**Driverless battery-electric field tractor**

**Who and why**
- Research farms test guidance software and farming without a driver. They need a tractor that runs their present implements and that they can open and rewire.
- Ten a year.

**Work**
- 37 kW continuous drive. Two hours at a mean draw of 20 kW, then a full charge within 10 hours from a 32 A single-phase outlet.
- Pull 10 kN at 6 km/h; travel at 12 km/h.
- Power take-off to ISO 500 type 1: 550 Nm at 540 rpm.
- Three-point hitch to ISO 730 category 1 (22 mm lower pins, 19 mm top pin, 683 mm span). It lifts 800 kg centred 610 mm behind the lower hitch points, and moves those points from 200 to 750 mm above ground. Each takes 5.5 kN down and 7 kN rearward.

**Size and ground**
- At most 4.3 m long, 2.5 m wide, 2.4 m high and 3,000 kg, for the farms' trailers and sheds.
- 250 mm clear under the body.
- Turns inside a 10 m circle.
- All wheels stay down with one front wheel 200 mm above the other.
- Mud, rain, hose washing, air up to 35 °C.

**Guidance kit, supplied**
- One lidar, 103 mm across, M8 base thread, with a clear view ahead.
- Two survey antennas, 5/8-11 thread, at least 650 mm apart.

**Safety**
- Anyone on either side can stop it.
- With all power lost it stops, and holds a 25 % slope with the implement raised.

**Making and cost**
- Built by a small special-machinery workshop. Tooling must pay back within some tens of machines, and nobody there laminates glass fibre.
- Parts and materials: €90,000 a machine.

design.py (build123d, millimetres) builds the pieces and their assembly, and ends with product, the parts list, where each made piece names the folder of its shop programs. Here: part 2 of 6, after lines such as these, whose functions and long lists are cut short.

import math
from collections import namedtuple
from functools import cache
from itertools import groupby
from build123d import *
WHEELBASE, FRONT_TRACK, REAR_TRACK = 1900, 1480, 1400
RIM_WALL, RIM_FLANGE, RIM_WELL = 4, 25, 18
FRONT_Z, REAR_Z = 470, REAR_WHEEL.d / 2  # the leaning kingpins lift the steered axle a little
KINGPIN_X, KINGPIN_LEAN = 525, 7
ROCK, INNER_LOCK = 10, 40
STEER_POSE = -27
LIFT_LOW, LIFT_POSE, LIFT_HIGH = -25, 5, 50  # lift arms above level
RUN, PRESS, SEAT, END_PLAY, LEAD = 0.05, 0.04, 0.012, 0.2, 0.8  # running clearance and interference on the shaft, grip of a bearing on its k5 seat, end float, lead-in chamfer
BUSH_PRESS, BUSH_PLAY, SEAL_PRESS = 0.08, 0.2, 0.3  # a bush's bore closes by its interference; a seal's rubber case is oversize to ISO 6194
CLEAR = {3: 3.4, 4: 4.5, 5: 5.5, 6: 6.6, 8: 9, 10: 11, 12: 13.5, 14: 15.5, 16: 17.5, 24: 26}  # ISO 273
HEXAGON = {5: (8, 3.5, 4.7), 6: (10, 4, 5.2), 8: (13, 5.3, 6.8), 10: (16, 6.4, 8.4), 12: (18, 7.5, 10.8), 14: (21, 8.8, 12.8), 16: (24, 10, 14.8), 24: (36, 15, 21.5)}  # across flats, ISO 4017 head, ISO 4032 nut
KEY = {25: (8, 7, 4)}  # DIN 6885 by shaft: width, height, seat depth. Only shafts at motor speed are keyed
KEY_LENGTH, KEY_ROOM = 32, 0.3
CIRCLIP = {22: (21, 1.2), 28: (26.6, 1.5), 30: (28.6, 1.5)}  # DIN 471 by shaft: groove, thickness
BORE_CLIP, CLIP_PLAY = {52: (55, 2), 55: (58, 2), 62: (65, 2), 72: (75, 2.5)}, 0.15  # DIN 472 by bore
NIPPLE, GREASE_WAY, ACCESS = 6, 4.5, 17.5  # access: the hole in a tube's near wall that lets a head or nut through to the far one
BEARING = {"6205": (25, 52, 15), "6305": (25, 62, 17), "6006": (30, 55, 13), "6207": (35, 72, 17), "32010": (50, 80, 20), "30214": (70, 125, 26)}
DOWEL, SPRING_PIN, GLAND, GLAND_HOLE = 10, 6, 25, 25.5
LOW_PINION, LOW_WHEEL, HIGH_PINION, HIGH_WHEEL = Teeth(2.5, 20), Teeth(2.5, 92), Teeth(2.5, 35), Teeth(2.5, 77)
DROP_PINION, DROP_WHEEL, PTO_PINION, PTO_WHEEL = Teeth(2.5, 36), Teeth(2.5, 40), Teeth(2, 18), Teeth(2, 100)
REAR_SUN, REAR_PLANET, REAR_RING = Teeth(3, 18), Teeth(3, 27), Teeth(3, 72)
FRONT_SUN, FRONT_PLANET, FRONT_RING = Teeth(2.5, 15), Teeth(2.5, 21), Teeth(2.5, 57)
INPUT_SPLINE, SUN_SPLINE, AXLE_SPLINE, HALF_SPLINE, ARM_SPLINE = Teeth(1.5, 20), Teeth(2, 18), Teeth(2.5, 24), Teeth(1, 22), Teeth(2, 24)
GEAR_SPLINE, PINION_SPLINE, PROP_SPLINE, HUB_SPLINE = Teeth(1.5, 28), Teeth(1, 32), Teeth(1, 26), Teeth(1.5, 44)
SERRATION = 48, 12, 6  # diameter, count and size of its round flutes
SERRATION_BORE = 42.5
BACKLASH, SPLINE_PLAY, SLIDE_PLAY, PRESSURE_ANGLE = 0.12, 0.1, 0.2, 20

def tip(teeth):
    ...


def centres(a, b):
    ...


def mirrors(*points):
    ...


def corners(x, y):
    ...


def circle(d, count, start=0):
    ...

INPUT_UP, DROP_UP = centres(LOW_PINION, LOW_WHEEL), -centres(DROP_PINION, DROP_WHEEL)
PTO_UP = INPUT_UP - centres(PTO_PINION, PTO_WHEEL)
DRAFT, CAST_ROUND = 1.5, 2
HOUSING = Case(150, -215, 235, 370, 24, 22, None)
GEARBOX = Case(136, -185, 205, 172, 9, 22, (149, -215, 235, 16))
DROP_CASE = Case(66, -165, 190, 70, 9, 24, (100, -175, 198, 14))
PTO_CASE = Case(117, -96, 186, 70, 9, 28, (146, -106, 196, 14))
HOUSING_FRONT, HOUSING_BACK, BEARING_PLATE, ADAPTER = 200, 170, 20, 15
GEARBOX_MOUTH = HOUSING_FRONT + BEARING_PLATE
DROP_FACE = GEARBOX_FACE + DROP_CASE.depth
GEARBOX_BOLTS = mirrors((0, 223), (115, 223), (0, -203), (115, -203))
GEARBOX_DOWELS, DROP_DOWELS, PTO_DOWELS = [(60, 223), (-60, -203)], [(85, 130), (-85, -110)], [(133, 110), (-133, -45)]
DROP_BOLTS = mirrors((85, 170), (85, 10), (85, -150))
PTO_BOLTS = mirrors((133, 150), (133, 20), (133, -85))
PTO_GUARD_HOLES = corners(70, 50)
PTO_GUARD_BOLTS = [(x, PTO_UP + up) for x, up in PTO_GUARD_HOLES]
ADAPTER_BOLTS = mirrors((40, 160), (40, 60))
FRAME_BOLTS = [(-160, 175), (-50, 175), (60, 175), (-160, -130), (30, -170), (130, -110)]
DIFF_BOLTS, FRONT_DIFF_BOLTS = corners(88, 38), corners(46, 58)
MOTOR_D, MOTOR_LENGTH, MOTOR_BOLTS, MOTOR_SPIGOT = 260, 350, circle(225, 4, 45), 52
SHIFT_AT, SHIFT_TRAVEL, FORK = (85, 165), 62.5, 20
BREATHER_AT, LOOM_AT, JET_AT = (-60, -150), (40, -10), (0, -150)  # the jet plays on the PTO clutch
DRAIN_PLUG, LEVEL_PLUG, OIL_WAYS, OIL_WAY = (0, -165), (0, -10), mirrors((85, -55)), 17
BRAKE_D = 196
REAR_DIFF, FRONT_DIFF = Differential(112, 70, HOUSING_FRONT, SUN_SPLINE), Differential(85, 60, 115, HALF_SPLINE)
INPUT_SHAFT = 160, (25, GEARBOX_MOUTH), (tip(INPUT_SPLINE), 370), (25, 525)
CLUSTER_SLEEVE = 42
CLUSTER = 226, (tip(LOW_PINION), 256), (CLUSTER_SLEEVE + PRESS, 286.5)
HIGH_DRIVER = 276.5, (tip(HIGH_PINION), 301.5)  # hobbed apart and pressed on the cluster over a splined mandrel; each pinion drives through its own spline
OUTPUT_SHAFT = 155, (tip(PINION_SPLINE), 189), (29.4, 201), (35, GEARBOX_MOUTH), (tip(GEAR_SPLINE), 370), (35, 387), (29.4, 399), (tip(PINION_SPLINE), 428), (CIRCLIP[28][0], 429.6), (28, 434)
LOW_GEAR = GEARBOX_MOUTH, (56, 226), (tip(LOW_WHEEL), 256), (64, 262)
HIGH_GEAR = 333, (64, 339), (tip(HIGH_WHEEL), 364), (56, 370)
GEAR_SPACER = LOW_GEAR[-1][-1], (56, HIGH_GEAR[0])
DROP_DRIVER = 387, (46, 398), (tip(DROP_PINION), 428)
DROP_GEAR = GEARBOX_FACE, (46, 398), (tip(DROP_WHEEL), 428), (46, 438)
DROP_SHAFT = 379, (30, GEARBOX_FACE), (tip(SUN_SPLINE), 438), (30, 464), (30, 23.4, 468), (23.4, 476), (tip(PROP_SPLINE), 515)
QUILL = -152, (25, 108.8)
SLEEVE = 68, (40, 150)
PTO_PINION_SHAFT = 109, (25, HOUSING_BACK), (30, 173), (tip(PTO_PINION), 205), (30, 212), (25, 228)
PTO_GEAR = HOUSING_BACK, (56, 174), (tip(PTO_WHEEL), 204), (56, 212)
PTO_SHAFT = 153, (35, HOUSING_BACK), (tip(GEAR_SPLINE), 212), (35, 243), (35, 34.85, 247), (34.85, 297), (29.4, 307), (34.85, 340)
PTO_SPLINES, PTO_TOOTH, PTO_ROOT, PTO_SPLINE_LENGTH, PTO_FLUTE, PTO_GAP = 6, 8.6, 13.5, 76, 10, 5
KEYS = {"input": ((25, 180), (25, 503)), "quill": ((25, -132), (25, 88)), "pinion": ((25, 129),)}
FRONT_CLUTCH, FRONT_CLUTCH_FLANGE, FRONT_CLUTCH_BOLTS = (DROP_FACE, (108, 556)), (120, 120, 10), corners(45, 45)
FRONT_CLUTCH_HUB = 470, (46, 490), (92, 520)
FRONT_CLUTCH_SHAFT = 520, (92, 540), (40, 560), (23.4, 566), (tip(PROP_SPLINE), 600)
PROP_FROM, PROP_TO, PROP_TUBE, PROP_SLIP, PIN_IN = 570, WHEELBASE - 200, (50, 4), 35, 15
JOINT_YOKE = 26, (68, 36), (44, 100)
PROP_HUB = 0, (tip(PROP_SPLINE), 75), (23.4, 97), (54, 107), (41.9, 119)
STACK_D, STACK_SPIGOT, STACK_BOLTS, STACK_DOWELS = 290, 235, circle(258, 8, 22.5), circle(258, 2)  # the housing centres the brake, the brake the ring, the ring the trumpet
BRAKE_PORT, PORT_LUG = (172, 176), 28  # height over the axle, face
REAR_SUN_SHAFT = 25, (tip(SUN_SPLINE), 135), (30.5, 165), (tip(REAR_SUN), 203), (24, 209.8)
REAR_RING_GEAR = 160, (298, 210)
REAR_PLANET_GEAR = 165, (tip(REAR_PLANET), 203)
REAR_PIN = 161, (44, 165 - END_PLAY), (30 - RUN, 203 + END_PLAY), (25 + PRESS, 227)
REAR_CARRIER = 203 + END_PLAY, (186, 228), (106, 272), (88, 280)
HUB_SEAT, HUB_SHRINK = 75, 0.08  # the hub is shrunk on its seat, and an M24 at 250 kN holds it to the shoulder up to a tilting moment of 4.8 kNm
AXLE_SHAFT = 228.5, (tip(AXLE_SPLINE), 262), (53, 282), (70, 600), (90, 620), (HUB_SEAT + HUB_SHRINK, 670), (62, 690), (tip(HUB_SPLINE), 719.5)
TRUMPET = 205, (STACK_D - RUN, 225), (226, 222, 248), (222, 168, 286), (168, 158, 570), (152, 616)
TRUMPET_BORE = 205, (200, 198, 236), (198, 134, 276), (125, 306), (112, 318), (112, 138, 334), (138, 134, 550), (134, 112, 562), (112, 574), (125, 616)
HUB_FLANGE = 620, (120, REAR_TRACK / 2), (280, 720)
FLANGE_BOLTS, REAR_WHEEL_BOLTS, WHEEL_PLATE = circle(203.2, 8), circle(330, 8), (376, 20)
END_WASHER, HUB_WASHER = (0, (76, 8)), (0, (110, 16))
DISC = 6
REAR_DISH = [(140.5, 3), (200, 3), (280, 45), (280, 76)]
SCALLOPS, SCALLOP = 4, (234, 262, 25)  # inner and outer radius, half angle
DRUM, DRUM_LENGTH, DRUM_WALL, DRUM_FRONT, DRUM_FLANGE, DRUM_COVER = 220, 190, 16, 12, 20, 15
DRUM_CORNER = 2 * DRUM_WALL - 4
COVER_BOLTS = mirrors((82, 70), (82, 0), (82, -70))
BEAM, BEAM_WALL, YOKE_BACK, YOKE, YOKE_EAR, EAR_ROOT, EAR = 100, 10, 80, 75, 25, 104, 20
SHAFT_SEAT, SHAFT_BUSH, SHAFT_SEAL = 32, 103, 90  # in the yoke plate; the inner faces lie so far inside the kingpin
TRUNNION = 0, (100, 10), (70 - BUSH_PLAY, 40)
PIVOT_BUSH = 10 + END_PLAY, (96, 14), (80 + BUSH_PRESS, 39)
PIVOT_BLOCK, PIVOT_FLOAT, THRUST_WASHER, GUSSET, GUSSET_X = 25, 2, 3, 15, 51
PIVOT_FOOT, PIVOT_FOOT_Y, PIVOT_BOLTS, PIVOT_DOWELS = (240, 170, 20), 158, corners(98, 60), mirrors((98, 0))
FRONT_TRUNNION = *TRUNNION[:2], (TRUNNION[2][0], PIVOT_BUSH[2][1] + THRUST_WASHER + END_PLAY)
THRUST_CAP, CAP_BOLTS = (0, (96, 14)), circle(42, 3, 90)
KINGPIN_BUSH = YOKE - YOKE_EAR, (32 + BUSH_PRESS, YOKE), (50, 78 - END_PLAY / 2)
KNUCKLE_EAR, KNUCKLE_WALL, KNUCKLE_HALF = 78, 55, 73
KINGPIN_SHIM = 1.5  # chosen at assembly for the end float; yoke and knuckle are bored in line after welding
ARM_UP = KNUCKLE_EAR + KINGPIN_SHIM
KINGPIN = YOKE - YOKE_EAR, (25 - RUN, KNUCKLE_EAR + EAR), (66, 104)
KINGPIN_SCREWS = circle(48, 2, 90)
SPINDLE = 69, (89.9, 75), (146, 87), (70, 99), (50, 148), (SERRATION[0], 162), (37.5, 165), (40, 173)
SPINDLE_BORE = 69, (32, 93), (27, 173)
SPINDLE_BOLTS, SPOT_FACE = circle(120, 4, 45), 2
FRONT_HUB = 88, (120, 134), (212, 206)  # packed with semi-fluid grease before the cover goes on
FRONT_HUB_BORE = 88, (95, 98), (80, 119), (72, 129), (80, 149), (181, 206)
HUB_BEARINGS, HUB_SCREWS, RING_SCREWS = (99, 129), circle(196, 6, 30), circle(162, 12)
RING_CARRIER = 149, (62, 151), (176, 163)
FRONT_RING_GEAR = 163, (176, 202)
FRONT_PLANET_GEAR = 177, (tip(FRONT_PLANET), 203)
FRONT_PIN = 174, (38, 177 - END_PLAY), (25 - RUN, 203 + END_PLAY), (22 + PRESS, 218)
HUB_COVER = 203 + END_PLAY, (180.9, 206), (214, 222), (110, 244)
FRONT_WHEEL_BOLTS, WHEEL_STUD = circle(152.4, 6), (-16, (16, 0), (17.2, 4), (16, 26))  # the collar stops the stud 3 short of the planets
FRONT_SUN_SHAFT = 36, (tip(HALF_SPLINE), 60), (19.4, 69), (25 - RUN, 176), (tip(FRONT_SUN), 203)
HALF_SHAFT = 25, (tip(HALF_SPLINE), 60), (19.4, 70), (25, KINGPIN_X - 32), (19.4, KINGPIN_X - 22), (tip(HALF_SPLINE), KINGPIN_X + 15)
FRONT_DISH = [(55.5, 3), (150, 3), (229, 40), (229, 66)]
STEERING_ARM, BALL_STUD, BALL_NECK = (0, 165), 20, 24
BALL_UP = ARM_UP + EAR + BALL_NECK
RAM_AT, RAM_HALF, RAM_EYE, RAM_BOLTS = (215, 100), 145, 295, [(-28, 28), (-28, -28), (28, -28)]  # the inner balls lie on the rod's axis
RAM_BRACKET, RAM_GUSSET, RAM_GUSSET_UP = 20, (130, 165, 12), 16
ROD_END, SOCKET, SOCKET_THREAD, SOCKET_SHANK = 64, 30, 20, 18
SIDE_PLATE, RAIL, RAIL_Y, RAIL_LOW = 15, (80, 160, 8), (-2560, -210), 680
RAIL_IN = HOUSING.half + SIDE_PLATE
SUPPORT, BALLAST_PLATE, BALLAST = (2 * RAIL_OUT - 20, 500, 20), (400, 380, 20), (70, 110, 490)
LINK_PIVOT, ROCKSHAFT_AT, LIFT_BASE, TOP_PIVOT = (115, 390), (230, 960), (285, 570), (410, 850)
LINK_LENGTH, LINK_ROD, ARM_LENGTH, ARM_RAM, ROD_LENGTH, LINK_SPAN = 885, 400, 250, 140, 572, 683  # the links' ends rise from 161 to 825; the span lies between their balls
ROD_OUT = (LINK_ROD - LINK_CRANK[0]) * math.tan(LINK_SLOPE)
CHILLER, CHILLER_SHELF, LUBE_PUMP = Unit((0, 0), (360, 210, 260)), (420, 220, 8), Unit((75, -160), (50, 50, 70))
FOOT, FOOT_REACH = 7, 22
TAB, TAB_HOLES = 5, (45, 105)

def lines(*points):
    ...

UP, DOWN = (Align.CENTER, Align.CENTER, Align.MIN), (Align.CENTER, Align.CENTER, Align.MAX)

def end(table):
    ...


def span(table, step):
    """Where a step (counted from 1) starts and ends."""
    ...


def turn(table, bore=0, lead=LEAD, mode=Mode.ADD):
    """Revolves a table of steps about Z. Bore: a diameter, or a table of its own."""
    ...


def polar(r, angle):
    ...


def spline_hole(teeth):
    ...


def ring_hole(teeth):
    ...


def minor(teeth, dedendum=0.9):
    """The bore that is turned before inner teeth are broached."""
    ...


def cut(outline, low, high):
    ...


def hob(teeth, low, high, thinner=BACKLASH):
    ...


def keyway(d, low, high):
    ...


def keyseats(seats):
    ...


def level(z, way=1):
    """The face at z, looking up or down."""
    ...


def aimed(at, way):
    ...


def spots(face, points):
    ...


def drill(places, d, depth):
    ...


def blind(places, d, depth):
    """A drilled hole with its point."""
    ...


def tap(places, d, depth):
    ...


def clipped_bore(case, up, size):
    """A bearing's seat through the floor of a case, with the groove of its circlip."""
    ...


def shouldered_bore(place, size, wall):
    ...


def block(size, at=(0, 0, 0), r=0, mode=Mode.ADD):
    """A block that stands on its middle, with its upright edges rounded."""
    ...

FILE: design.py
def boss(at, way, d, length, mode=Mode.ADD):
    with Locations(aimed(at, way)):
        Cylinder(d / 2, length, align=UP, mode=mode)


def pierce(points, d):
    """Holes in the sketch at hand."""
    with Locations(*points):
        Circle(d / 2, mode=Mode.SUBTRACT)


def box_section(w, h, wall):
    with BuildSketch() as section:
        RectangleRounded(w, h, 2 * wall)
        RectangleRounded(w - 2 * wall, h - 2 * wall, wall, mode=Mode.SUBTRACT)
    return section.sketch


def box_tube(section, low, high, across=(), upright=(), d=CLEAR[8], access=()):
    """A length of hollow section along Z, drilled along X and along Y. Access: (side in Y, z)."""
    with BuildPart() as part:
        extrude(Pos(Z=low) * box_section(*section), high - low)
        if across or upright:
            drill([aimed((section[0] / 2, 0, z), (1, 0, 0)) for z in across] + [aimed((0, section[1] / 2, z), (0, 1, 0)) for z in upright], d, max(section))
        for side, z in access:
            drill([aimed((0, side * section[1] / 2, z), (0, side, 0))], ACCESS, section[2])
    return part.part


Fold = namedtuple("Fold", "points thickness radius width")  # the middle of the sheet in X and Z; the width lies along Y


def bend_lines(fold):
    """For each bend: its angle (left is positive) and how far it reaches along both legs."""
    ways = [math.atan2(b[1] - a[1], b[0] - a[0]) for a, b in zip(fold.points, fold.points[1:])]
    turns = [(b - a + math.pi) % math.tau - math.pi for a, b in zip(ways, ways[1:])]
    return ways, [(t, (fold.radius + fold.thickness / 2) * math.tan(abs(t) / 2)) for t in turns]


def fold_section(fold):
    ways, bends = bend_lines(fold)
    edges, ends, mid = [], [], fold.radius + fold.thickness / 2
    for side in (fold.thickness / 2, -fold.thickness / 2):
        here = first = Vector(fold.points[0]) + Vector(polar(side, ways[0] + math.pi / 2))
        for corner, way, (angle, reach) in zip(fold.points[1:], ways, bends):
            hand = math.copysign(1, angle)
            centre = Vector(corner) - Vector(polar(reach, way)) + Vector(polar(hand * mid, way + math.pi / 2))
            arc = [centre + Vector(polar(side - hand * mid, way + math.pi / 2 + angle * k / 2)) for k in range(3)]
            edges += [Edge.make_line(here, arc[0]), Edge.make_three_point_arc(*arc)]
            here = arc[2]
        last = Vector(fold.points[-1]) + Vector(polar(side, ways[-1] + math.pi / 2))
        edges.append(Edge.make_line(here, last))
        ends.append((first, last))
    return Plane.XZ * Face(Wire(edges + [Edge.make_line(a, b) for a, b in zip(*ends)]))


def folded(fold, holes=()):
    """Holes: (places, diameter)."""
    with BuildPart() as part:
        extrude(fold_section(fold), fold.width / 2, both=True)
        for places, d in holes:
            drill(places, d, fold.thickness)
    return part.part


def case_outline(half, low, high, r, z=0):
    with BuildSketch(Plane((0, (low + high) / 2, z))) as outline:
        RectangleRounded(2 * half, high - low, r)
    return outline.sketch


def drafted(half, low, high, r, depth, mode=Mode.ADD):
    extrude(case_outline(half, low, high, r), depth, taper=DRAFT, mode=mode)


def case_casting(case):
    """A drafted tub with its mouth on z = 0 and a bolting flange round it."""
    with BuildPart() as part:
        drafted(case.half, case.low, case.high, 16 + case.wall, case.depth)
        extrude(case_outline(*case.flange[:3], 20), case.flange[3], taper=DRAFT)
        fillet(part.faces().filter_by(Plane.XY).filter_by_position(Axis.Z, case.flange[3] - 0.1, case.flange[3] + 0.1)[0].inner_wires()[0].edges(), 4)
        core_out(part, case)
    return part.part


def bolted_case(case, bolts, d):
    add(case_casting(case))
    drill(spots(level(case.flange[3]), bolts), CLEAR[d], case.flange[3])


def core_out(part, case):
    room = case.depth - case.floor
    drafted(case.half - case.wall, case.low + case.wall, case.high - case.wall, 16, room, Mode.SUBTRACT)
    fillet(part.edges().filter_by_position(Axis.Z, room - 0.1, room + 0.1), 5)


def plain(table, bore=0, lead=LEAD):
    with BuildPart() as part:
        turn(table, bore, lead)
    return part.part


def greased(table, bore, z, d):
    """A bush or boss with a hole along Y into its bore."""
    with BuildPart() as part:
        turn(table, bore)
        boss((0, 0, z), (0, 1, 0), d, bore, Mode.SUBTRACT)
    return part.part


def ring(bore, outside, width):
    return plain((0, (outside, width)), bore, 0)


def splined_gear(table, step, teeth, spline, bore=None):
    with BuildPart() as part:
        turn(table, bore or minor(spline))
        cut(spline_hole(spline), table[0], end(table))
        hob(teeth, *span(table, step))
    return part.part


def flat(size, r, holes=()):
    """A rectangular plate. Holes: (points, diameter)."""
    with BuildPart() as part:
        with BuildSketch():
            RectangleRounded(*size[:2], r)
            for points, d in holes:
                pierce(points, d)
        extrude(amount=size[2])
    return part.part


def profiled(outline, r, thickness, holes=()):
    """A plate cut to a polygon with rounded corners."""
    with BuildPart() as part:
        with BuildSketch() as sketch:
            clockwise = sum((b[0] - a[0]) * (b[1] + a[1]) for a, b in lines(*outline)) > 0
            Polygon(*[p[:2] for p in (outline[::-1] if clockwise else outline)], align=None)
            for x, y, *own in outline:
                if (own or [r])[0]:
                    fillet(sketch.vertices().sort_by_distance((x, y, 0))[0], (own or [r])[0])
            for points, d in holes:
                pierce(points, d)
        extrude(amount=thickness)
    return part.part


def solve(miss, low, high):
    """Where miss changes its sign between low and high."""
    rising = miss(high) > 0
    for _ in range(50):
        mid = (low + high) / 2
        low, high = (low, mid) if (miss(mid) > 0) == rising else (mid, high)
    return mid


# ---------------------------------------------------------------- linkages
AXLE = Pos(0, -WHEELBASE, FRONT_Z)
OUTWARD = Plane.YZ.location


def kingpin(side, steer=0):
    """X outward, Z up the kingpin."""
    return AXLE * Rot(Z=90 - 90 * side) * Pos(X=KINGPIN_X) * Rot(Y=-KINGPIN_LEAN) * Rot(Z=steer)


def arm_ball(side, steer):
    return kingpin(side, steer) * Pos(STEERING_ARM[0], side * STEERING_ARM[1], BALL_UP)


def ram_ball(side, travel):
    return AXLE * Pos(side * RAM_EYE + travel, *RAM_AT)


def tie_length(side, steer, travel):
    return (arm_ball(side, steer).position - ram_ball(side, travel).position).length


TIE_ROD = tie_length(1, 0, 0)
RAM_POSE, RAM_STROKE = (solve(lambda t: tie_length(-1, angle, t) - TIE_ROD, 0, 120) for angle in (STEER_POSE, -INNER_LOCK))
STEER = {-1: STEER_POSE, 1: solve(lambda a: tie_length(1, a, RAM_POSE) - TIE_ROD, -45, 0)}


def swung(pivot, length, angle):
    return Vector(0, *pivot) + Vector(0, *polar(length, math.radians(angle)))


def lift_length(angle):
    return (swung(ROCKSHAFT_AT, ARM_RAM, angle) - Vector(0, *LIFT_BASE)).length


LINK_POSE = solve(lambda a: (swung(ROCKSHAFT_AT, ARM_LENGTH, LIFT_POSE) - swung(LINK_PIVOT, LINK_ROD, a) - Vector(ROD_OUT, 0, 0)).length - ROD_LENGTH, -20, 40)


# ---------------------------------------------------------------- standard parts
def hexagon(d, height):
    with BuildSketch() as head:
        RegularPolygon(HEXAGON[d][0] / 2, 6, major_radius=False)
    extrude(head.sketch, height)


def make_cap_screw(d, length):
    with BuildPart() as part:
        Cylinder({3: 5.5, 5: 8.5, 6: 10, 8: 13, 10: 16, 12: 18}[d] / 2, d, align=UP)
        Cylinder(d / 2, length, align=DOWN)
        with BuildSketch(Plane.XY.offset(d)):
            RegularPolygon(0.4 * d, 6, major_radius=False)
        extrude(amount=-0.55 * d, mode=Mode.SUBTRACT)
    return part.part


def make_bolt(d, length):
    with BuildPart() as part:
        hexagon(d, HEXAGON[d][1])
        Cylinder(d / 2, length, align=DOWN)
    return part.part


def make_nut(d):
    with BuildPart() as part:
        hexagon(d, HEXAGON[d][2])
        Hole(d / 2)
    return part.part


def make_rod(d, length):
    return plain((-length, (d, 0)), lead=0)


def make_key(d):
    with BuildPart() as part:
        with BuildSketch(Plane((0, 0, 0), (0, 0, 1), (1, 0, 0))):
            SlotOverall(KEY_LENGTH, KEY[d][0])
        extrude(amount=KEY[d][1])
    return part.part


def make_race(size, outer):
    bore, outside, width = BEARING[size]
    between = round(bore + 0.42 * (outside - bore))
    outside += PRESS * size.startswith("3")  # a taper bearing's cup is tight in its seat
    with BuildPart() as part:
        if outer:
            turn((0, (outside - 2, outside, 1), (outside, width - 1), (outside, outside - 2, width)), (0, (outside - 10, 0.3), (between, width / 3), (between + 4, 2 * width / 3), (between, width - 0.3), (outside - 10, width)), 0)
        else:
            turn((0, (between - RUN, width / 3 + RUN), (between + 4 - RUN, 2 * width / 3 - RUN), (between - RUN, width)), (0, (bore + 2, bore - SEAT, 1), (bore - SEAT, width - 1), (bore - SEAT, bore + 2, width)), 0)
    return part.part


def make_circlip(d):
    groove, thickness = CIRCLIP[d]
    with BuildPart() as part:
        turn((0, (d + 7, thickness)), groove, 0)
        block((10, 3, thickness), (groove / 2 + 3, 0, 0), mode=Mode.SUBTRACT)
    return part.part


def make_bore_circlip(d):
    groove, thickness = BORE_CLIP[d]
    with BuildPart() as part:
        turn((0, (groove, thickness)), d - 7, 0)
        block((14, 8, thickness), (d / 2, 0, 0), mode=Mode.SUBTRACT)
    return part.part


def make_grease_nipple():
    with BuildPart() as part:
        turn((-6, (NIPPLE, 0), (4.5, 7), (6.5, 9), (6.5, 4, 11)), lead=0)
        hexagon(5, 4)
    return part.part


def make_gland(bore):
    """Its seal is drawn closed on the cable or hose."""
    return plain((-10, (GLAND, 3), (32, 8), (28, 22)), bore, 0)


BULKHEAD = -10, (GLAND, 3), (32, 6), (26, 12)
PRESSURE_VENT = -10, (GLAND, 3), (32, 14)


def make_hose_union():
    with BuildPart() as part:
        turn((-8, (10, 0), (9, 18)), lead=0)
        hexagon(10, 8)
    return part.part


def make_button_screw(d, length):
    with BuildPart() as part:
        turn((-length, (d, 0), (1.9 * d, 0.08 * d), (1.9 * d, 1.72 * d, 0.22 * d), (1.72 * d, 0.76 * d, 0.55 * d)), lead=0)
        with BuildSketch(Plane.XY.offset(0.2 * d)):
            RegularPolygon(0.3 * d, 6, major_radius=False)
        extrude(amount=d, mode=Mode.SUBTRACT)
    return part.part


def unit_bolts(unit):
    w, length, _ = unit.size
    return corners((w + FOOT_REACH) / 2, length / 2 - 15) if length > 200 else mirrors(((w + FOOT_REACH) / 2, 0))


def feet(unit, d=8):
    block((unit.size[0] + 2 * FOOT_REACH, unit.size[1], FOOT), r=8)
    drill(spots(level(FOOT), unit_bolts(unit)), CLEAR[d], FOOT)


def make_unit(unit, d=8, sockets=(), fins=0, high=None):
    """A sealed case on feet, with keyed sockets (x, side) in its front and rear faces."""
    w, length, h = unit.size
    with BuildPart() as part:
        block(unit.size, r=8)
        feet(unit, d)
        for x, side in sockets:
            boss((x, side * length / 2, high or h / 2), (0, side, 0), min(26, h / 2), 10)
        if fins:
            with Locations((0, 0, h)), GridLocations((w - 30) / fins, 1, fins, 1):
                Box(10, length, 12, align=DOWN, mode=Mode.SUBTRACT)
    return part.part


def make_pump(unit):
    w, _, h = unit.size
    with BuildPart() as part:
        Cylinder(w / 2 - 4, 0.7 * h, align=UP)
        block((0.6 * w, 0.6 * w, 0.3 * h), (0, 0, 0.7 * h), 12)
        feet(unit)
    return part.part


def make_topped(unit, d, tops):
    """A case on feet with posts, coils or a filler on top."""
    with BuildPart() as part:
        add(make_unit(unit))
        for x, y in tops:
            boss((x, y, unit.size[2]), (0, 0, 1), d, d)
    return part.part


# ---------------------------------------------------------------- transaxle
HOUSING_CAST = HOUSING.half + 12


def housing_casting():
    with BuildPart() as part:
        drafted(HOUSING_CAST, HOUSING.low, HOUSING.high, 40, HOUSING.depth)
        core_out(part, HOUSING)
    return part.part


def make_centre_housing():
    with BuildPart() as part:
        add(housing_casting())
        block((2 * HOUSING.half, 600, HOUSING.depth), mode=Mode.INTERSECT)
        for side in (1, -1):
            face = lambda y, up: aimed((side * HOUSING.half, up, y + HOUSING_FRONT), (side, 0, 0))
            drill([face(0, 0)], BRAKE_D, 34)
            drill(spots(face, STACK_DOWELS), DOWEL, 34)
            drill(spots(face, STACK_BOLTS), 14, 34)
            drill(spots(face, FRAME_BOLTS), 16, 34)
        tap(spots(level(0, -1), GEARBOX_BOLTS), 12, 24)
        blind([level(0, -1)(-x, up) for x, up in GEARBOX_DOWELS], DOWEL, 17)
        back = level(HOUSING.depth)
        shouldered_bore(back(0, INPUT_UP), "6305", HOUSING.floor)
        shouldered_bore(back(0, PTO_UP), "6207", HOUSING.floor)
        drill([back(*DRAIN_PLUG)], 16, HOUSING.floor)
        drill(spots(back, OIL_WAYS), OIL_WAY, HOUSING.floor)
        tap(spots(back, PTO_BOLTS), 10, 20)
        blind(spots(back, PTO_DOWELS), DOWEL, 18)
        drill([back(*LUBE_PUMP.at)], 9, HOUSING.floor)  # suction
        tap([back(*LUBE_PUMP.at) * Pos(*bolt) for bolt in unit_bolts(LUBE_PUMP)], 6, 15)
        drill([aimed((-x, HOUSING.high, y + HOUSING_FRONT), (0, 1, 0)) for x, y in (BREATHER_AT, LOOM_AT, JET_AT)], 16, 36)
    return part.part


def make_bearing_plate():
    with BuildPart() as part:
        with BuildSketch():
            add(case_outline(*GEARBOX.flange[:3], 20))
            pierce(GEARBOX_BOLTS, CLEAR[12])
            pierce(GEARBOX_DOWELS, DOWEL)
            pierce(DIFF_BOLTS, 12)
            pierce([SHIFT_AT], 24)
            pierce([(0, -150)], 46)  # oil way
        extrude(amount=BEARING_PLATE)
        shouldered_bore(level(BEARING_PLATE)(0, INPUT_UP), "6305", BEARING_PLATE)
        shouldered_bore(level(BEARING_PLATE)(0, 0), "6207", BEARING_PLATE)
    return part.part


def make_gearbox_case():
    with BuildPart() as part:
        bolted_case(GEARBOX, GEARBOX_BOLTS, 12)
        front = level(GEARBOX.depth)
        drill(spots(level(GEARBOX.flange[3]), GEARBOX_DOWELS), DOWEL, GEARBOX.flange[3])
        clipped_bore(GEARBOX, INPUT_UP, "6205")
        clipped_bore(GEARBOX, 0, "6207")
        drill([front(0, DROP_UP)], *BEARING["6006"][1:])
        drill([front(0, DROP_UP)], 40, GEARBOX.floor)
        drill(spots(front, DROP_BOLTS), 10, GEARBOX.floor)
        drill(spots(front, DROP_DOWELS), DOWEL, GEARBOX.floor)
    return part.part


def make_drop_case():
    with BuildPart() as part:
        bolted_case(DROP_CASE, DROP_BOLTS, 10)
        front = level(DROP_CASE.depth)
        drill([front(0, INPUT_UP)], MOTOR_SPIGOT, DROP_CASE.floor)
        clipped_bore(DROP_CASE, DROP_UP, "6006")
        drill([front(*LEVEL_PLUG)], 16, DROP_CASE.floor)
        drill(spots(front, ADAPTER_BOLTS), 10, DROP_CASE.floor)
        drill([front(x, DROP_UP + up) for x, up in FRONT_CLUTCH_BOLTS], 8, DROP_CASE.floor)
        drill(spots(level(DROP_CASE.flange[3]), DROP_DOWELS), DOWEL, DROP_CASE.flange[3])
    return part.part


def make_pto_case():
    with BuildPart() as part:
        bolted_case(PTO_CASE, PTO_BOLTS, 10)
        drill(spots(level(PTO_CASE.flange[3]), PTO_DOWELS), DOWEL, PTO_CASE.flange[3])
        clipped_bore(PTO_CASE, INPUT_UP, "6305")
        clipped_bore(PTO_CASE, PTO_UP, "6207")
        drill(spots(level(PTO_CASE.depth), PTO_GUARD_BOLTS), 8, PTO_CASE.floor)
    return part.part


def make_motor_adapter():
    with BuildPart() as part:
        with BuildSketch():
            Circle(MOTOR_D / 2)
            pierce([(0, 0)], MOTOR_SPIGOT)
            pierce(MOTOR_BOLTS, CLEAR[10])
        extrude(amount=ADAPTER)
        with Locations(*[(x, up - INPUT_UP, ADAPTER) for x, up in ADAPTER_BOLTS]):
            CounterBoreHole(CLEAR[10] / 2, 9, 10.5)
    return part.part


def shaft(table, keys=(), splines=(), teeth=(), play=SPLINE_PLAY):
    """Splines and teeth: (step, teeth)."""
    with BuildPart() as part:
        turn(table)
        keyseats(keys)
        for step, size in splines:
            hob(size, *span(table, step), play)
        for step, size in teeth:
            hob(size, *span(table, step))
    return part.part


def make_input_shaft():
    return shaft(INPUT_SHAFT, KEYS["input"], [(2, INPUT_SPLINE)], play=SLIDE_PLAY)


def make_cluster_gear():
    return splined_gear(CLUSTER, 1, LOW_PINION, INPUT_SPLINE)


def make_high_pinion():
    return splined_gear(HIGH_DRIVER, 1, HIGH_PINION, INPUT_SPLINE, (HIGH_DRIVER[0], (CLUSTER_SLEEVE, end(CLUSTER)), (minor(INPUT_SPLINE), end(HIGH_DRIVER))))


FORK_REACH = math.hypot(SHIFT_AT[0], SHIFT_AT[1] - INPUT_UP)


def make_shift_fork():
    jaw = CLUSTER_SLEEVE / 2 + 0.5
    outline = [(-10, jaw), (-10, 35), (30, 35, 20), (FORK_REACH + 17, 16, 12), (FORK_REACH + 17, -16, 12), (30, -35, 20), (-10, -35), (-10, -jaw), (jaw, -jaw, 20), (jaw, jaw, 20)]
    return profiled(outline, 3, FORK, [([(FORK_REACH, 0)], CLEAR[10])])


def make_output_shaft():
    return shaft(OUTPUT_SHAFT, splines=[(1, PINION_SPLINE), (4, GEAR_SPLINE), (7, PINION_SPLINE)])


def make_gear_spacer():
    return plain(GEAR_SPACER, tip(GEAR_SPLINE) + SLIDE_PLAY)


def make_low_gear():
    return splined_gear(LOW_GEAR, 2, LOW_WHEEL, GEAR_SPLINE)


def make_high_gear():
    return splined_gear(HIGH_GEAR, 2, HIGH_WHEEL, GEAR_SPLINE)


def make_drop_pinion():
    return splined_gear(DROP_DRIVER, 2, DROP_PINION, PINION_SPLINE)


def make_drop_gear():
    return splined_gear(DROP_GEAR, 2, DROP_WHEEL, SUN_SPLINE)


def make_drop_shaft():
    return shaft(DROP_SHAFT, splines=[(2, SUN_SPLINE), (6, PROP_SPLINE)])


def make_pto_quill():
    return shaft(QUILL, KEYS["quill"])


SET_SCREW_IN = 22


def make_quill_sleeve():
    with BuildPart() as part:
        turn(SLEEVE, 25)
        keyway(25, SLEEVE[0], end(SLEEVE))
        drill([aimed((-SLEEVE[1][0] / 2, 0, SLEEVE[0] + SET_SCREW_IN), (-1, 0, 0))], 8, SLEEVE[1][0] / 2)
    return part.part


def pin_hole(z):
    boss((-25, 0, z), (1, 0, 0), SPRING_PIN, 50, Mode.SUBTRACT)


def make_propeller_hub():
    with BuildPart() as part:
        add(shaft(PROP_HUB, splines=[(1, PROP_SPLINE)]))
        pin_hole(PROP_SLIP - PIN_IN)
    return part.part


def make_joint_yoke():
    with BuildPart() as part:
        turn(JOINT_YOKE, minor(PROP_SPLINE))
        with BuildSketch(Plane.YZ.offset(25), Plane.YZ.offset(-25)):
            Circle(14)
            Rectangle(28, 30, align=(Align.CENTER, Align.MIN))
            Circle(8, mode=Mode.SUBTRACT)
        extrude(amount=5, both=True)
        pin_hole(end(JOINT_YOKE) - PIN_IN)
        cut(spline_hole(PROP_SPLINE), JOINT_YOKE[0], end(JOINT_YOKE))
    return part.part


def make_joint_cross():
    with BuildPart() as part:
        Box(24, 24, 20)
        for way in ((90, 0, 0), (0, 90, 0)):
            Cylinder(8, 60, rotation=way)
    return part.part


def make_front_clutch_case():
    with BuildPart() as part:
        turn(FRONT_CLUTCH)
        block(FRONT_CLUTCH_FLANGE, (0, 0, DROP_FACE), 15)
        drill(spots(level(DROP_FACE, -1), FRONT_CLUTCH_BOLTS), CLEAR[8], FRONT_CLUTCH_FLANGE[2])
        drill([level(DROP_FACE, -1)(0, 0)], 34, FRONT_CLUTCH_FLANGE[2])
        turn(grown(FRONT_CLUTCH_HUB[:2] + FRONT_CLUTCH_SHAFT[1:3]), lead=0, mode=Mode.SUBTRACT)
    return part.part


def make_front_clutch_shaft():
    with BuildPart() as part:
        add(shaft(FRONT_CLUTCH_SHAFT, splines=[(4, PROP_SPLINE)]))
        pin_hole(PROP_FROM + PIN_IN)
    return part.part


PROP_INSET = 2 * end(JOINT_YOKE) - PROP_SLIP + PROP_HUB[3][1]
PROP_LENGTH = PROP_TO - PROP_FROM - 2 * PROP_INSET


def make_propeller_tube():
    return ring(PROP_TUBE[0] - 2 * PROP_TUBE[1], PROP_TUBE[0], PROP_LENGTH)


def make_pto_pinion():
    return shaft(PTO_PINION_SHAFT, KEYS["pinion"], teeth=[(3, PTO_PINION)])


def make_pto_gear():
    return splined_gear(PTO_GEAR, 2, PTO_WHEEL, GEAR_SPLINE)


def make_pto_shaft():
    with BuildPart() as part:
        add(shaft(PTO_SHAFT, splines=[(2, GEAR_SPLINE)]))
        with BuildSketch(*[Plane((*at, end(PTO_SHAFT)), (0, 0, 1), (*at, 0)) for at in circle(2 * PTO_ROOT, PTO_SPLINES)]):
            with Locations((0, (PTO_TOOTH + PTO_FLUTE) / 2), (0, -(PTO_TOOTH + PTO_FLUTE) / 2)):
                SlotCenterToCenter(2 * PTO_SPLINE_LENGTH, PTO_FLUTE)
        extrude(amount=5, mode=Mode.SUBTRACT)
        with BuildSketch(*[Plane((*at, end(PTO_SHAFT)), (0, 0, 1), (*at, 0)) for at in circle(2 * PTO_ROOT, PTO_SPLINES, 180 / PTO_SPLINES)]):
            SlotCenterToCenter(2 * PTO_SPLINE_LENGTH, PTO_GAP)
        extrude(amount=5, mode=Mode.SUBTRACT)
    return part.part


PTO_ROOM = 290, 125  # ISO 500 type 1 master shield: width, and height over the shaft
guard_wall = PTO_ROOM[0] / 2 + 1.5
PTO_GUARD = Fold([(-guard_wall, 110), (-guard_wall, 1.5), (guard_wall, 1.5), (guard_wall, 110)], 3, 4, 200)
GUARD_UP = PTO_ROOM[1] - PTO_GUARD.width / 2


def make_pto_guard():
    back = lambda x, up: level(3)(x, up - GUARD_UP)
    return folded(PTO_GUARD, [([back(0, 0)], 50), (spots(back, PTO_GUARD_HOLES), CLEAR[8])])


def make_pto_guard_roof():
    x, depth = PTO_GUARD.points[-1]
    return flat((2 * x + PTO_GUARD.thickness, depth, PTO_GUARD.thickness), 7)


ROTOR = 0, (40, 40), (150, 280), (40, 320)


def grown(table, by=RUN):
    """The room that a turned piece runs in."""
    rows = table[1:]
    return table[0] - by, *[(d + by, z + math.copysign(by, d - following)) for (d, z), following in zip(rows, [r[0] for r in rows[1:]] + [0])]


def make_motor_stator():
    with BuildPart() as part:
        turn((-ADAPTER - 5, (MOTOR_SPIGOT - RUN, 0), (MOTOR_D, 25), (MOTOR_D - 12, 290), (MOTOR_D, 315), (140, MOTOR_LENGTH)))
        block((170, 70, 35), (0, 90, 315), 8)  # terminal box
        turn(grown(ROTOR), lead=0, mode=Mode.SUBTRACT)
        drill([level(0)(0, 0)], 36, ADAPTER + 5)
        drill(spots(level(0, -1), MOTOR_BOLTS), 10, 20)
    return part.part


def make_motor_rotor():
    with BuildPart() as part:
        turn(ROTOR, lead=0)
        drill([level(0, -1)(0, 0)], 25, 50)
        keyway(25, 0, 50)
    return part.part


CLUTCH_HUB = 112, (44, 135), (90, 156)
CLUTCH_NOSE = GEARBOX_MOUTH - BEARING["6305"][2]


def make_clutch_drum():
    with BuildPart() as part:
        turn((128, (110, 196), (33, CLUTCH_NOSE)))
        turn(grown(CLUTCH_HUB), lead=0, mode=Mode.SUBTRACT)
        drill([level(CLUTCH_NOSE)(0, 0)], 25, CLUTCH_NOSE - INPUT_SHAFT[0])
        keyway(25, INPUT_SHAFT[0], CLUTCH_NOSE)
    return part.part


def make_clutch_hub():
    with BuildPart() as part:
        turn(CLUTCH_HUB, lead=0)
        drill([level(CLUTCH_HUB[0], -1)(0, 0)], 25, -QUILL[0] - CLUTCH_HUB[0])
        keyway(25, CLUTCH_HUB[0], -QUILL[0])
    return part.part


FORK_AT = (CLUSTER[1][1] + HIGH_DRIVER[0] - FORK) / 2
SHIFT_ROD = 105, (30, 120), (14, FORK_AT), (10, FORK_AT + FORK + 12)


def make_shift_actuator():
    with BuildPart() as part:
        turn((50, (50, HOUSING_FRONT), (24, HOUSING_FRONT + 18)))
        turn((105, (30 + RUN, 120 + SHIFT_TRAVEL), (14 + RUN, GEARBOX_MOUTH)), lead=0, mode=Mode.SUBTRACT)
    return part.part


def cage_table(diff):
    inner = diff.half - 12
    return -diff.half, (round(0.62 * diff.r), -inner), (round(0.9 * diff.r), 22), (2 * diff.r - 26, 38), (round(0.9 * diff.r), inner), (round(0.62 * diff.r), diff.half)


def side_gear_table(diff):
    return 20, (round(0.72 * diff.r), 32), (round(0.5 * diff.r), diff.half)


def pinion_table(diff):
    return round(0.45 * diff.r) + 3, (43, diff.r - 8), (70, diff.r + 6), (56, diff.nose - 2)


def make_diff_case(diff):
    flange, bolts, d = ((210, 110, 12), DIFF_BOLTS, CLEAR[12]) if diff == REAR_DIFF else ((124, 150, 16), FRONT_DIFF_BOLTS, 10)
    with BuildPart() as part:
        boss((-diff.half, 0, 0), (1, 0, 0), 2 * diff.r, 2 * diff.half)
        Cylinder(diff.r / 2, diff.nose, align=UP)
        block(flange, (0, 0, diff.nose - flange[2]), 12)
        drill(spots(level(diff.nose), bolts), d, flange[2])
        turn(grown(pinion_table(diff)), lead=0, mode=Mode.SUBTRACT)
        drill([level(diff.nose)(0, 0)], 58, 3)
        add(OUTWARD * plain(grown(cage_table(diff)), lead=0), mode=Mode.SUBTRACT)
    return part.part


def make_diff_cage(diff):
    with BuildPart() as part:
        turn(cage_table(diff), lead=0)
        for angle in (0, 180):
            add(Rot(X=angle) * plain(grown(side_gear_table(diff)), lead=0), mode=Mode.SUBTRACT)
    return part.part


def make_side_gear(diff):
    with BuildPart() as part:
        turn(side_gear_table(diff), lead=0)
        cut(spline_hole(diff.spline), HALF_SHAFT[0] - END_PLAY / 2, diff.half)
    return part.part


FRONT_PINION_PIN = WHEELBASE - PROP_TO + PIN_IN


def make_diff_pinion(diff):
    with BuildPart() as part:
        if diff == REAR_DIFF:
            turn(pinion_table(diff), lead=0)
            drill([level(diff.nose)(0, 0)], 35, 10)
            cut(spline_hole(PINION_SPLINE), diff.nose - 47, diff.nose)
        else:
            nose = (*pinion_table(diff), (30, 185), (23.4, 195), (tip(PROP_SPLINE), FRONT_PINION_PIN + PIN_IN))
            turn(nose, lead=0)
            pin_hole(FRONT_PINION_PIN)
            hob(PROP_SPLINE, *span(nose, 6), SPLINE_PLAY)
    return part.part


# ---------------------------------------------------------------- rear final drives
BRAKE_PACK = 85, (62, 100), (170, 124), (62, 135)


def make_brake_case():
    with BuildPart() as part:
        turn((80, (BRAKE_D - RUN, HOUSING.half), (STACK_D, REAR_RING_GEAR[0]), (STACK_SPIGOT - RUN, REAR_RING_GEAR[0] + 3.5)), 50)
        boss((0, 0, REAR_RING_GEAR[0]), (0, 0, 1), 210, 4, Mode.SUBTRACT)
        block((PORT_LUG, 2 * PORT_LUG, 10), (0, BRAKE_PORT[0] - PORT_LUG / 2, HOUSING.half))
        block((PORT_LUG, PORT_LUG, BRAKE_PORT[1] - HOUSING.half), (0, BRAKE_PORT[0], HOUSING.half))
        drill([Pos(0, *BRAKE_PORT)], 10, 10)
        turn(grown(BRAKE_PACK), lead=0, mode=Mode.SUBTRACT)
        drill(spots(level(REAR_RING_GEAR[0]), STACK_BOLTS), CLEAR[14], 10)
        drill(spots(level(REAR_RING_GEAR[0]), STACK_DOWELS), CLEAR[DOWEL], 10)
    return part.part


def splined(table, teeth, bore=None):
    with BuildPart() as part:
        turn(table, bore or minor(teeth))
        cut(spline_hole(teeth), table[0], end(table))
    return part.part


def make_rear_sun_shaft():
    return shaft(REAR_SUN_SHAFT, splines=[(1, SUN_SPLINE)], teeth=[(3, REAR_SUN)])


def make_rear_ring_gear():
    with BuildPart() as part:
        turn(REAR_RING_GEAR, (REAR_RING_GEAR[0], (STACK_SPIGOT, REAR_RING_GEAR[0] + 4), (minor(REAR_RING, 0.8), TRUMPET[0]), (STACK_D, end(REAR_RING_GEAR))))
        drill(spots(level(TRUMPET[0]), STACK_BOLTS), CLEAR[14], 50)
        drill(spots(level(TRUMPET[0]), STACK_DOWELS), DOWEL, 50)
        cut(ring_hole(REAR_RING), *span(REAR_RING_GEAR, 1))
    return part.part


def planet(table, teeth, bore):
    with BuildPart() as part:
        turn(table, bore)
        hob(teeth, *span(table, 1))
    return part.part

def make_rear_planet():
    return planet(REAR_PLANET_GEAR, REAR_PLANET, 37)  # HK 3038


def make_rear_planet_pin():
    return plain(REAR_PIN)


def make_rear_carrier():
    with BuildPart() as part:
        add(splined(REAR_CARRIER, AXLE_SPLINE, (REAR_CARRIER[0], (80, 228), (minor(AXLE_SPLINE), end(REAR_CARRIER)))))
        drill(spots(level(228), circle(2 * centres(REAR_SUN, REAR_PLANET), 3)), 25, 25)
    return part.part


def make_axle_shaft():
    with BuildPart() as part:
        add(shaft(AXLE_SHAFT, splines=[(1, AXLE_SPLINE), (7, HUB_SPLINE)]))
        tap([level(AXLE_SHAFT[0], -1)(0, 0)], 16, 30)
        tap([level(end(AXLE_SHAFT))(0, 0)], 24, 42)
    return part.part


def make_end_washer():
    return plain(END_WASHER, CLEAR[16])


def make_hub_washer():
    return plain(HUB_WASHER, CLEAR[24])


def make_trumpet():
    with BuildPart() as part:
        turn(TRUMPET, TRUMPET_BORE)
        as_cast = (TRUMPET[2][0], TRUMPET[1][-1]), TRUMPET_BORE[2][1:]
        fillet([edge for edge in part.edges().filter_by(GeomType.CIRCLE) if (round(2 * edge.radius), round(edge.arc_center.Z)) in as_cast], CAST_ROUND)
        drill(spots(level(TRUMPET[1][1]), STACK_BOLTS), CLEAR[14], 20)
    return part.part


def make_hub_flange():
    with BuildPart() as part:
        add(splined(HUB_FLANGE, HUB_SPLINE, (HUB_FLANGE[0], (HUB_SEAT, AXLE_SHAFT[5][1] + 2), (minor(HUB_SPLINE), end(HUB_FLANGE)))))
        drill(spots(level(end(HUB_FLANGE)), FLANGE_BOLTS), CLEAR[16], 20)
    return part.part


def make_wheel_plate():
    with BuildPart() as part:
        with BuildSketch():
            Circle(WHEEL_PLATE[0] / 2)
            pierce([(0, 0)], HUB_FLANGE[1][0] + 0.5)
            pierce(FLANGE_BOLTS + REAR_WHEEL_BOLTS, 16)
        extrude(amount=WHEEL_PLATE[1])
    return part.part


# ---------------------------------------------------------------- wheels
def make_tyre(wheel):
    r, seat, w, bead, deep = wheel.d / 2, wheel.rim_d / 2, wheel.width / 2, wheel.rim_width / 2, round(wheel.d / 30)
    crown, heel = r - deep, seat + RIM_FLANGE + 1
    with BuildPart() as bar:
        with BuildSketch(Plane.YZ.offset(crown - 75)):
            line = [(-0.45 * w, -0.12 * w), (0.15 * w, 0.45 * w), (0.5 * w, w - 2)]
            Polygon(*[(y + 0.6 * deep, z) for y, z in line], *[(y - 0.6 * deep, z) for y, z in line[::-1]], align=None)
        extrude(amount=80 + deep)
        with BuildSketch(Plane.YZ):
            Polygon((crown - 5, -w), (r + 5, -w), (r + 5, w), (crown - 50, w), (crown - 50, w - 11), (crown - 24, w - 22), (crown - 5, 0.4 * w), align=None)
            Circle(r, mode=Mode.INTERSECT)
        revolve(axis=Axis.Z, mode=Mode.INTERSECT)
    with BuildPart() as part:
        with BuildSketch(Plane.XZ):
            with BuildLine():
                for ply in (0, 17):
                    tread = [(crown - 55 - ply / 2, w - 5 - ply), (crown - 18 - ply, w - 18 - ply), (crown - ply, 0.35 * w)]
                    Polyline(*tread, *[(x, -z) for x, z in tread[::-1]])
                    for s in (1, -1):
                        Line((seat, s * (bead - ply)), (heel, s * (bead - ply)))
                        ThreePointArc((heel, s * (bead - ply)), (0.4 * heel + 0.6 * tread[0][0], s * (w - 1 - ply)), (tread[0][0], s * tread[0][1]))
                for s in (1, -1):
                    Line((seat, s * bead), (seat, s * (bead - ply)))
            make_face()
        revolve(axis=Axis.Z)
        add([Rot(Z=k * 180 / wheel.lugs) * Rot(X=180 * k) * bar.part for k in range(2 * wheel.lugs)], clean=False)
    return part.part


def make_rim(wheel):
    seat, bead, (a, b) = wheel.rim_d / 2 - RIM_WALL / 2, wheel.rim_width / 2 + RIM_WALL / 2, wheel.well
    line = [(seat + RIM_FLANGE, -bead - 11), (seat + RIM_FLANGE, -bead), (seat, -bead), (seat, a - 14), (seat - RIM_WELL, a), (seat - RIM_WELL, b), (seat, b + 14), (seat, bead), (seat + RIM_FLANGE, bead), (seat + RIM_FLANGE, bead + 11)]
    with BuildPart() as part:
        revolve(fold_section(Fold(line, RIM_WALL, 2, 0)), Axis.Z)
    return part.part


FRONT_DISC, REAR_DISC = Fold(FRONT_DISH, DISC, 12, 0), Fold(REAR_DISH, DISC, 12, 0)


def make_front_wheel_disc():
    with BuildPart() as part:
        revolve(fold_section(FRONT_DISC), Axis.Z)
        drill(spots(level(DISC), FRONT_WHEEL_BOLTS), CLEAR[16], DISC)
    return part.part


def make_rear_wheel_disc():
    inner, outer, half = SCALLOP
    with BuildPart() as part:
        revolve(fold_section(REAR_DISC), Axis.Z)
        drill(spots(level(DISC), REAR_WHEEL_BOLTS), CLEAR[16], DISC)
        with BuildSketch():
            for k in range(SCALLOPS):
                SlotArc(Edge.make_three_point_arc(*(polar((inner + outer) / 2, math.radians((k + 0.5) * 360 / SCALLOPS + a)) for a in (-half, 0, half))), outer - inner)
        extrude(amount=60, mode=Mode.SUBTRACT)
    return part.part


# ---------------------------------------------------------------- front axle
LEAN = math.radians(KINGPIN_LEAN)
BEAM_END = KINGPIN_X - (YOKE_BACK + YOKE_EAR) / math.cos(LEAN)
COVER_AT = DRUM_LENGTH / 2 + DRUM_FLANGE
SUPPORT_UP = RAIL_LOW - SUPPORT[2] - FRONT_Z
BLOCK_UP = SUPPORT_UP - PIVOT_FOOT[2]


def make_axle_drum():
    return box_tube((DRUM, DRUM, DRUM_WALL), -DRUM_LENGTH / 2, DRUM_LENGTH / 2, [0], d=32)


def make_drum_front():
    return flat((DRUM - 8, DRUM - 8, DRUM_FRONT), DRUM_CORNER)


def make_drum_flange():
    with BuildPart() as part:
        add(flat((DRUM - 8, DRUM - 8, DRUM_FLANGE), DRUM_CORNER, [(COVER_BOLTS, 10)]))
        block((130, 178, DRUM_FLANGE), r=6, mode=Mode.SUBTRACT)
    return part.part


def make_drum_cover():
    return flat((DRUM - 8, DRUM - 8, DRUM_COVER), DRUM_CORNER, [(COVER_BOLTS + FRONT_DIFF_BOLTS, CLEAR[10]), ([(0, 0)], 42)])


def make_trunnion():
    return plain(TRUNNION, 42)


def make_pivot_bush():
    return greased(PIVOT_BUSH, 70, sum(span(PIVOT_BUSH, 2)) / 2, GREASE_WAY)


PIVOT_NIPPLE, EAR_NIPPLE = aimed((74, 0, PIVOT_BLOCK / 2), (1, 0, 0)), aimed((0, 38, YOKE_EAR / 2), (0, 1, 0))


def make_pivot_block():
    with BuildPart() as part:
        add(profiled([(74, BLOCK_UP, 0), (-74, BLOCK_UP, 0), (-74, -66), (74, -66)], 60, PIVOT_BLOCK, [([(0, 0)], 80)]))
        drill([PIVOT_NIPPLE], NIPPLE, 40)
    return part.part


def make_pivot_foot():
    return flat(PIVOT_FOOT, 15, [(PIVOT_BOLTS, 16), (PIVOT_DOWELS, DOWEL)])


def make_pivot_gusset():
    return profiled([(0, BLOCK_UP, 0), (-88, BLOCK_UP, 0), (-88, BLOCK_UP - 20), (-15, 0), (0, 0, 0)], 8, GUSSET)


def make_front_trunnion():
    with BuildPart() as part:
        turn(FRONT_TRUNNION)
        tap(spots(level(end(FRONT_TRUNNION)), CAP_BOLTS), 12, 28)
    return part.part


def make_thrust_cap():
    with BuildPart() as part:
        turn(THRUST_CAP)
        drill(spots(level(end(THRUST_CAP)), CAP_BOLTS), CLEAR[12], end(THRUST_CAP))
    return part.part


def make_beam_arm():
    with BuildPart() as part:
        add(box_tube((BEAM, BEAM, BEAM_WALL), DRUM / 2, BEAM_END + 20))
        split(bisect_by=Plane((0, 0, BEAM_END), z_dir=(0, math.sin(LEAN), math.cos(LEAN))), keep=Keep.BOTTOM)
    return part.part


def make_rock_stop():
    top = [(x, (SUPPORT_UP - x * math.sin(math.radians(ROCK))) / math.cos(math.radians(ROCK))) for x in (225, 185)]
    return profiled([(170, BEAM / 2), (245, BEAM / 2), *top], 0, EAR)


def make_ram_bracket():
    y, z = RAM_AT
    outline = [(BEAM / 2, -32, 0), (110, -32), (y + 15, 2), (y + 42, z - 44), (y + 42, z - 17, 3), (y - 17, z - 17, 15), (y - 17, z + 42, 3), (y - 46, z + 42), (BEAM / 2, 32, 0)]
    return profiled(outline, 10, RAM_BRACKET, [([(y + a, z + b) for a, b in RAM_BOLTS], CLEAR[10])])


def make_ram_gusset():
    along, back, thickness = RAM_GUSSET
    return profiled([(0, 10, 0), (10, 0, 0), (along, 0, 0), (along, 15), (15, back), (0, back, 0)], 8, thickness)


SENSOR_SCREWS = [(-YOKE_BACK - YOKE_EAR / 2, y) for y in (-7, 7)]
SHAFT_WAY = aimed((0, YOKE_BACK * math.tan(LEAN), YOKE_EAR), (0, -math.sin(LEAN), math.cos(LEAN))) * Pos(Z=2)


def make_yoke_plate():
    with BuildPart() as part:
        add(flat((BEAM + 16, 2 * YOKE, YOKE_EAR), 5))
        drill([SHAFT_WAY], SHAFT_SEAT, YOKE_EAR + 5)
        tap([aimed((y, YOKE, x + YOKE_BACK + YOKE_EAR), (0, 1, 0)) for x, y in SENSOR_SCREWS], 5, 9)
    return part.part


def make_yoke_ear():
    with BuildPart() as part:
        add(profiled([(-YOKE_BACK, -EAR_ROOT / 2, 0), (-18, -38), (38, -38), (38, 38), (-18, 38), (-YOKE_BACK, EAR_ROOT / 2, 0)], 37, YOKE_EAR, [([(0, 0)], 32)]))
        drill([EAR_NIPPLE], NIPPLE, 30)
    return part.part


def make_kingpin_bush():
    return greased(KINGPIN_BUSH, 25 + BUSH_PRESS, YOKE - YOKE_EAR / 2, GREASE_WAY)


def ear_reach(z):
    return (KNUCKLE_WALL + z * math.sin(LEAN)) / math.cos(LEAN)


EAR_HOLES = [([(0, 0)], 25), (KINGPIN_SCREWS, 8)]


def make_knuckle_wall():
    with BuildPart() as part:
        add(profiled([(-KNUCKLE_HALF, -105), (KNUCKLE_HALF, -105), (KNUCKLE_HALF, 118), (-KNUCKLE_HALF, 118)], 10, EAR, [([(0, 0)], 90), (SPINDLE_BOLTS, CLEAR[12])]))
        drill(spots(level(EAR), SPINDLE_BOLTS), 20, SPOT_FACE)
    return part.part


def make_steering_arm():
    x, y = STEERING_ARM
    outline = [(ear_reach(ARM_UP), -60, 0), (ear_reach(ARM_UP), 66, 0), (x + 22, y + 26), (x - 24, y + 26), (-40, -38, 34)]
    return profiled(outline, 18, EAR, EAR_HOLES + [([STEERING_ARM], BALL_STUD)])


def make_knuckle_ear():
    reach = ear_reach(-KNUCKLE_EAR - EAR)
    return profiled([(reach, -60, 0), (reach, 60, 0), (-38, 36), (-38, -36)], 34, EAR, EAR_HOLES)


def make_kingpin():
    with BuildPart() as part:
        turn(KINGPIN)
        drill(spots(level(end(KINGPIN)), KINGPIN_SCREWS), CLEAR[8], 6)
    return part.part


def make_spindle():
    with BuildPart() as part:
        turn(SPINDLE, SPINDLE_BORE)
        drill(spots(level(SPINDLE[5][1]), circle(*SERRATION[:2])), SERRATION[2], SPINDLE[5][1] - SPINDLE[4][1])
        drill(spots(level(SPINDLE[2][1]), SPINDLE_BOLTS), 12, 12)
    return part.part


def make_front_hub():
    with BuildPart() as part:
        turn(FRONT_HUB, FRONT_HUB_BORE)
        tap(spots(level(end(FRONT_HUB)), HUB_SCREWS), 8, 22)
    return part.part


def serrated_hole():
    d, count, flute = SERRATION
    with BuildSketch() as hole:
        Circle((d + SPLINE_PLAY) / 2)
        pierce(circle(d, count), flute - SPLINE_PLAY)
    return hole.sketch.face()


def make_ring_carrier():
    with BuildPart() as part:
        turn(RING_CARRIER, SERRATION_BORE)
        cut(serrated_hole(), RING_CARRIER[0], end(RING_CARRIER))
        with Locations(*spots(level(RING_CARRIER[1][1], -1), RING_SCREWS)):
            CounterBoreHole(CLEAR[6] / 2, 5.5, 6.5)
    return part.part


def make_front_ring_gear():
    with BuildPart() as part:
        turn(FRONT_RING_GEAR, minor(FRONT_RING, 0.8))
        cut(ring_hole(FRONT_RING), *span(FRONT_RING_GEAR, 1))
        tap(spots(level(FRONT_RING_GEAR[0], -1), RING_SCREWS), 6, 14)
    return part.part


def make_front_planet():
    return planet(FRONT_PLANET_GEAR, FRONT_PLANET, 32)  # HK 2526


def make_front_planet_pin():
    return plain(FRONT_PIN)


def make_hub_cover():
    with BuildPart() as part:
        turn(HUB_COVER)
        face = level(HUB_COVER[2][1])
        drill(spots(face, FRONT_WHEEL_BOLTS), 16, 19)
        drill(spots(face, HUB_SCREWS), CLEAR[8], 16)
        drill(spots(face, HUB_SCREWS), 14, 9)
        blind(spots(level(HUB_COVER[0], -1), circle(2 * centres(FRONT_SUN, FRONT_PLANET), 3)), 22, 16)
    return part.part


def make_front_sun_shaft():
    return shaft(FRONT_SUN_SHAFT, splines=[(1, HALF_SPLINE)], teeth=[(4, FRONT_SUN)])


def make_half_shaft():
    return shaft(HALF_SHAFT, splines=[(1, HALF_SPLINE), (5, HALF_SPLINE)])


def make_cv_bell():
    with BuildPart() as part:
        Sphere(41)
        Cylinder(19, SPINDLE[0] - END_PLAY, align=UP)
        Sphere(30 + RUN / 2, mode=Mode.SUBTRACT)
        split(bisect_by=Plane.XY.offset(-10))
        cut(spline_hole(HALF_SPLINE), FRONT_SUN_SHAFT[0] - END_PLAY / 2, SPINDLE[0])
    return part.part


def make_cv_star():
    with BuildPart() as part:
        Sphere(30)
        Box(60, 60, 40, mode=Mode.INTERSECT)
        cut(spline_hole(HALF_SPLINE), -20, 15 + END_PLAY / 2)
    return part.part


def make_steering_barrel():
    with BuildPart() as part:
        Cylinder(34, 2 * RAM_HALF)
        for way in (1, -1):
            block((80, 80, 30), (0, 0, way * (RAM_HALF - 15) - 15), 6)
            drill(spots(level(way * RAM_HALF, way), RAM_BOLTS), 10, 20)
        Cylinder(27.5, 30 + 2 * RAM_STROKE, mode=Mode.SUBTRACT)
        Hole(16 + RUN / 2)
    return part.part


ROD_FACES = [level(way * (RAM_EYE - SOCKET), way)(0, 0) for way in (1, -1)]


def make_steering_rod():
    with BuildPart() as part:
        Cylinder(16, 2 * (RAM_EYE - SOCKET))
        Cylinder(27.5 - RUN / 2, 30)
        drill(ROD_FACES, SOCKET_THREAD, SOCKET_THREAD + 4)
    return part.part


def make_axial_socket():
    with BuildPart() as part:
        turn((-SOCKET - SOCKET_SHANK, (SOCKET_THREAD, -SOCKET), (42, 6)))
        Sphere(15 + RUN / 2, mode=Mode.SUBTRACT)
    return part.part


def make_axial_ball():
    with BuildPart() as part:
        Sphere(15)
        turn((0, (16, 28), (25, ROD_END)))
        drill([Pos(Z=ROD_END)], 16, 28)
    return part.part


TIE_BAR = -72, (16, -29), (13, -24), (22, 24), (13, 29), (16, 72)


def make_tie_rod():
    return plain(TIE_BAR)


def make_rod_end():
    with BuildPart() as part:
        turn((-7, (48, 12), (48, 30, 22)))
        Box(34, 22, 12, align=(Align.MIN, Align.CENTER, Align.CENTER))
        boss((30, 0, 0), (1, 0, 0), 25, ROD_END - 30)
        drill([aimed((ROD_END, 0, 0), (1, 0, 0))], 16, 28)
        Sphere(17.5 + RUN / 2, mode=Mode.SUBTRACT)
    return part.part


BALL_PIN = -BALL_NECK - EAR - 22, (16, 2 - BALL_NECK - EAR), (BALL_STUD - RUN, -BALL_NECK), (36, 5 - BALL_NECK), (20, 0)  # a fitted shank under a collar


def make_rod_end_ball():
    with BuildPart() as part:
        Sphere(17.5)
        turn(BALL_PIN)
    return part.part


SENSOR_UP = 120 + KINGPIN_SHIM
SENSOR_BRACKET = Fold([(-YOKE_BACK - YOKE_EAR, YOKE + TAB / 2), (-72, YOKE + TAB / 2), (-72, SENSOR_UP - TAB / 2), (28, SENSOR_UP - TAB / 2)], TAB, 5, 28)


def make_sensor_bracket():
    return folded(SENSOR_BRACKET, [([level(SENSOR_UP)(0, 0)], 18), (spots(level(SENSOR_UP), mirrors((20, 0))), 5), (spots(level(YOKE + TAB), SENSOR_SCREWS), CLEAR[5])])


def make_angle_sensor():
    with BuildPart() as part:
        block((54, 28, 7), r=12)
        turn((-10, (17, 0), (27, 22)))
        drill(spots(level(7), mirrors((20, 0))), CLEAR[5], 7)
    return part.part


# ---------------------------------------------------------------- frame
RAIL_X, RAIL_Z = RAIL_IN + RAIL[0] / 2, RAIL_LOW + RAIL[1] / 2
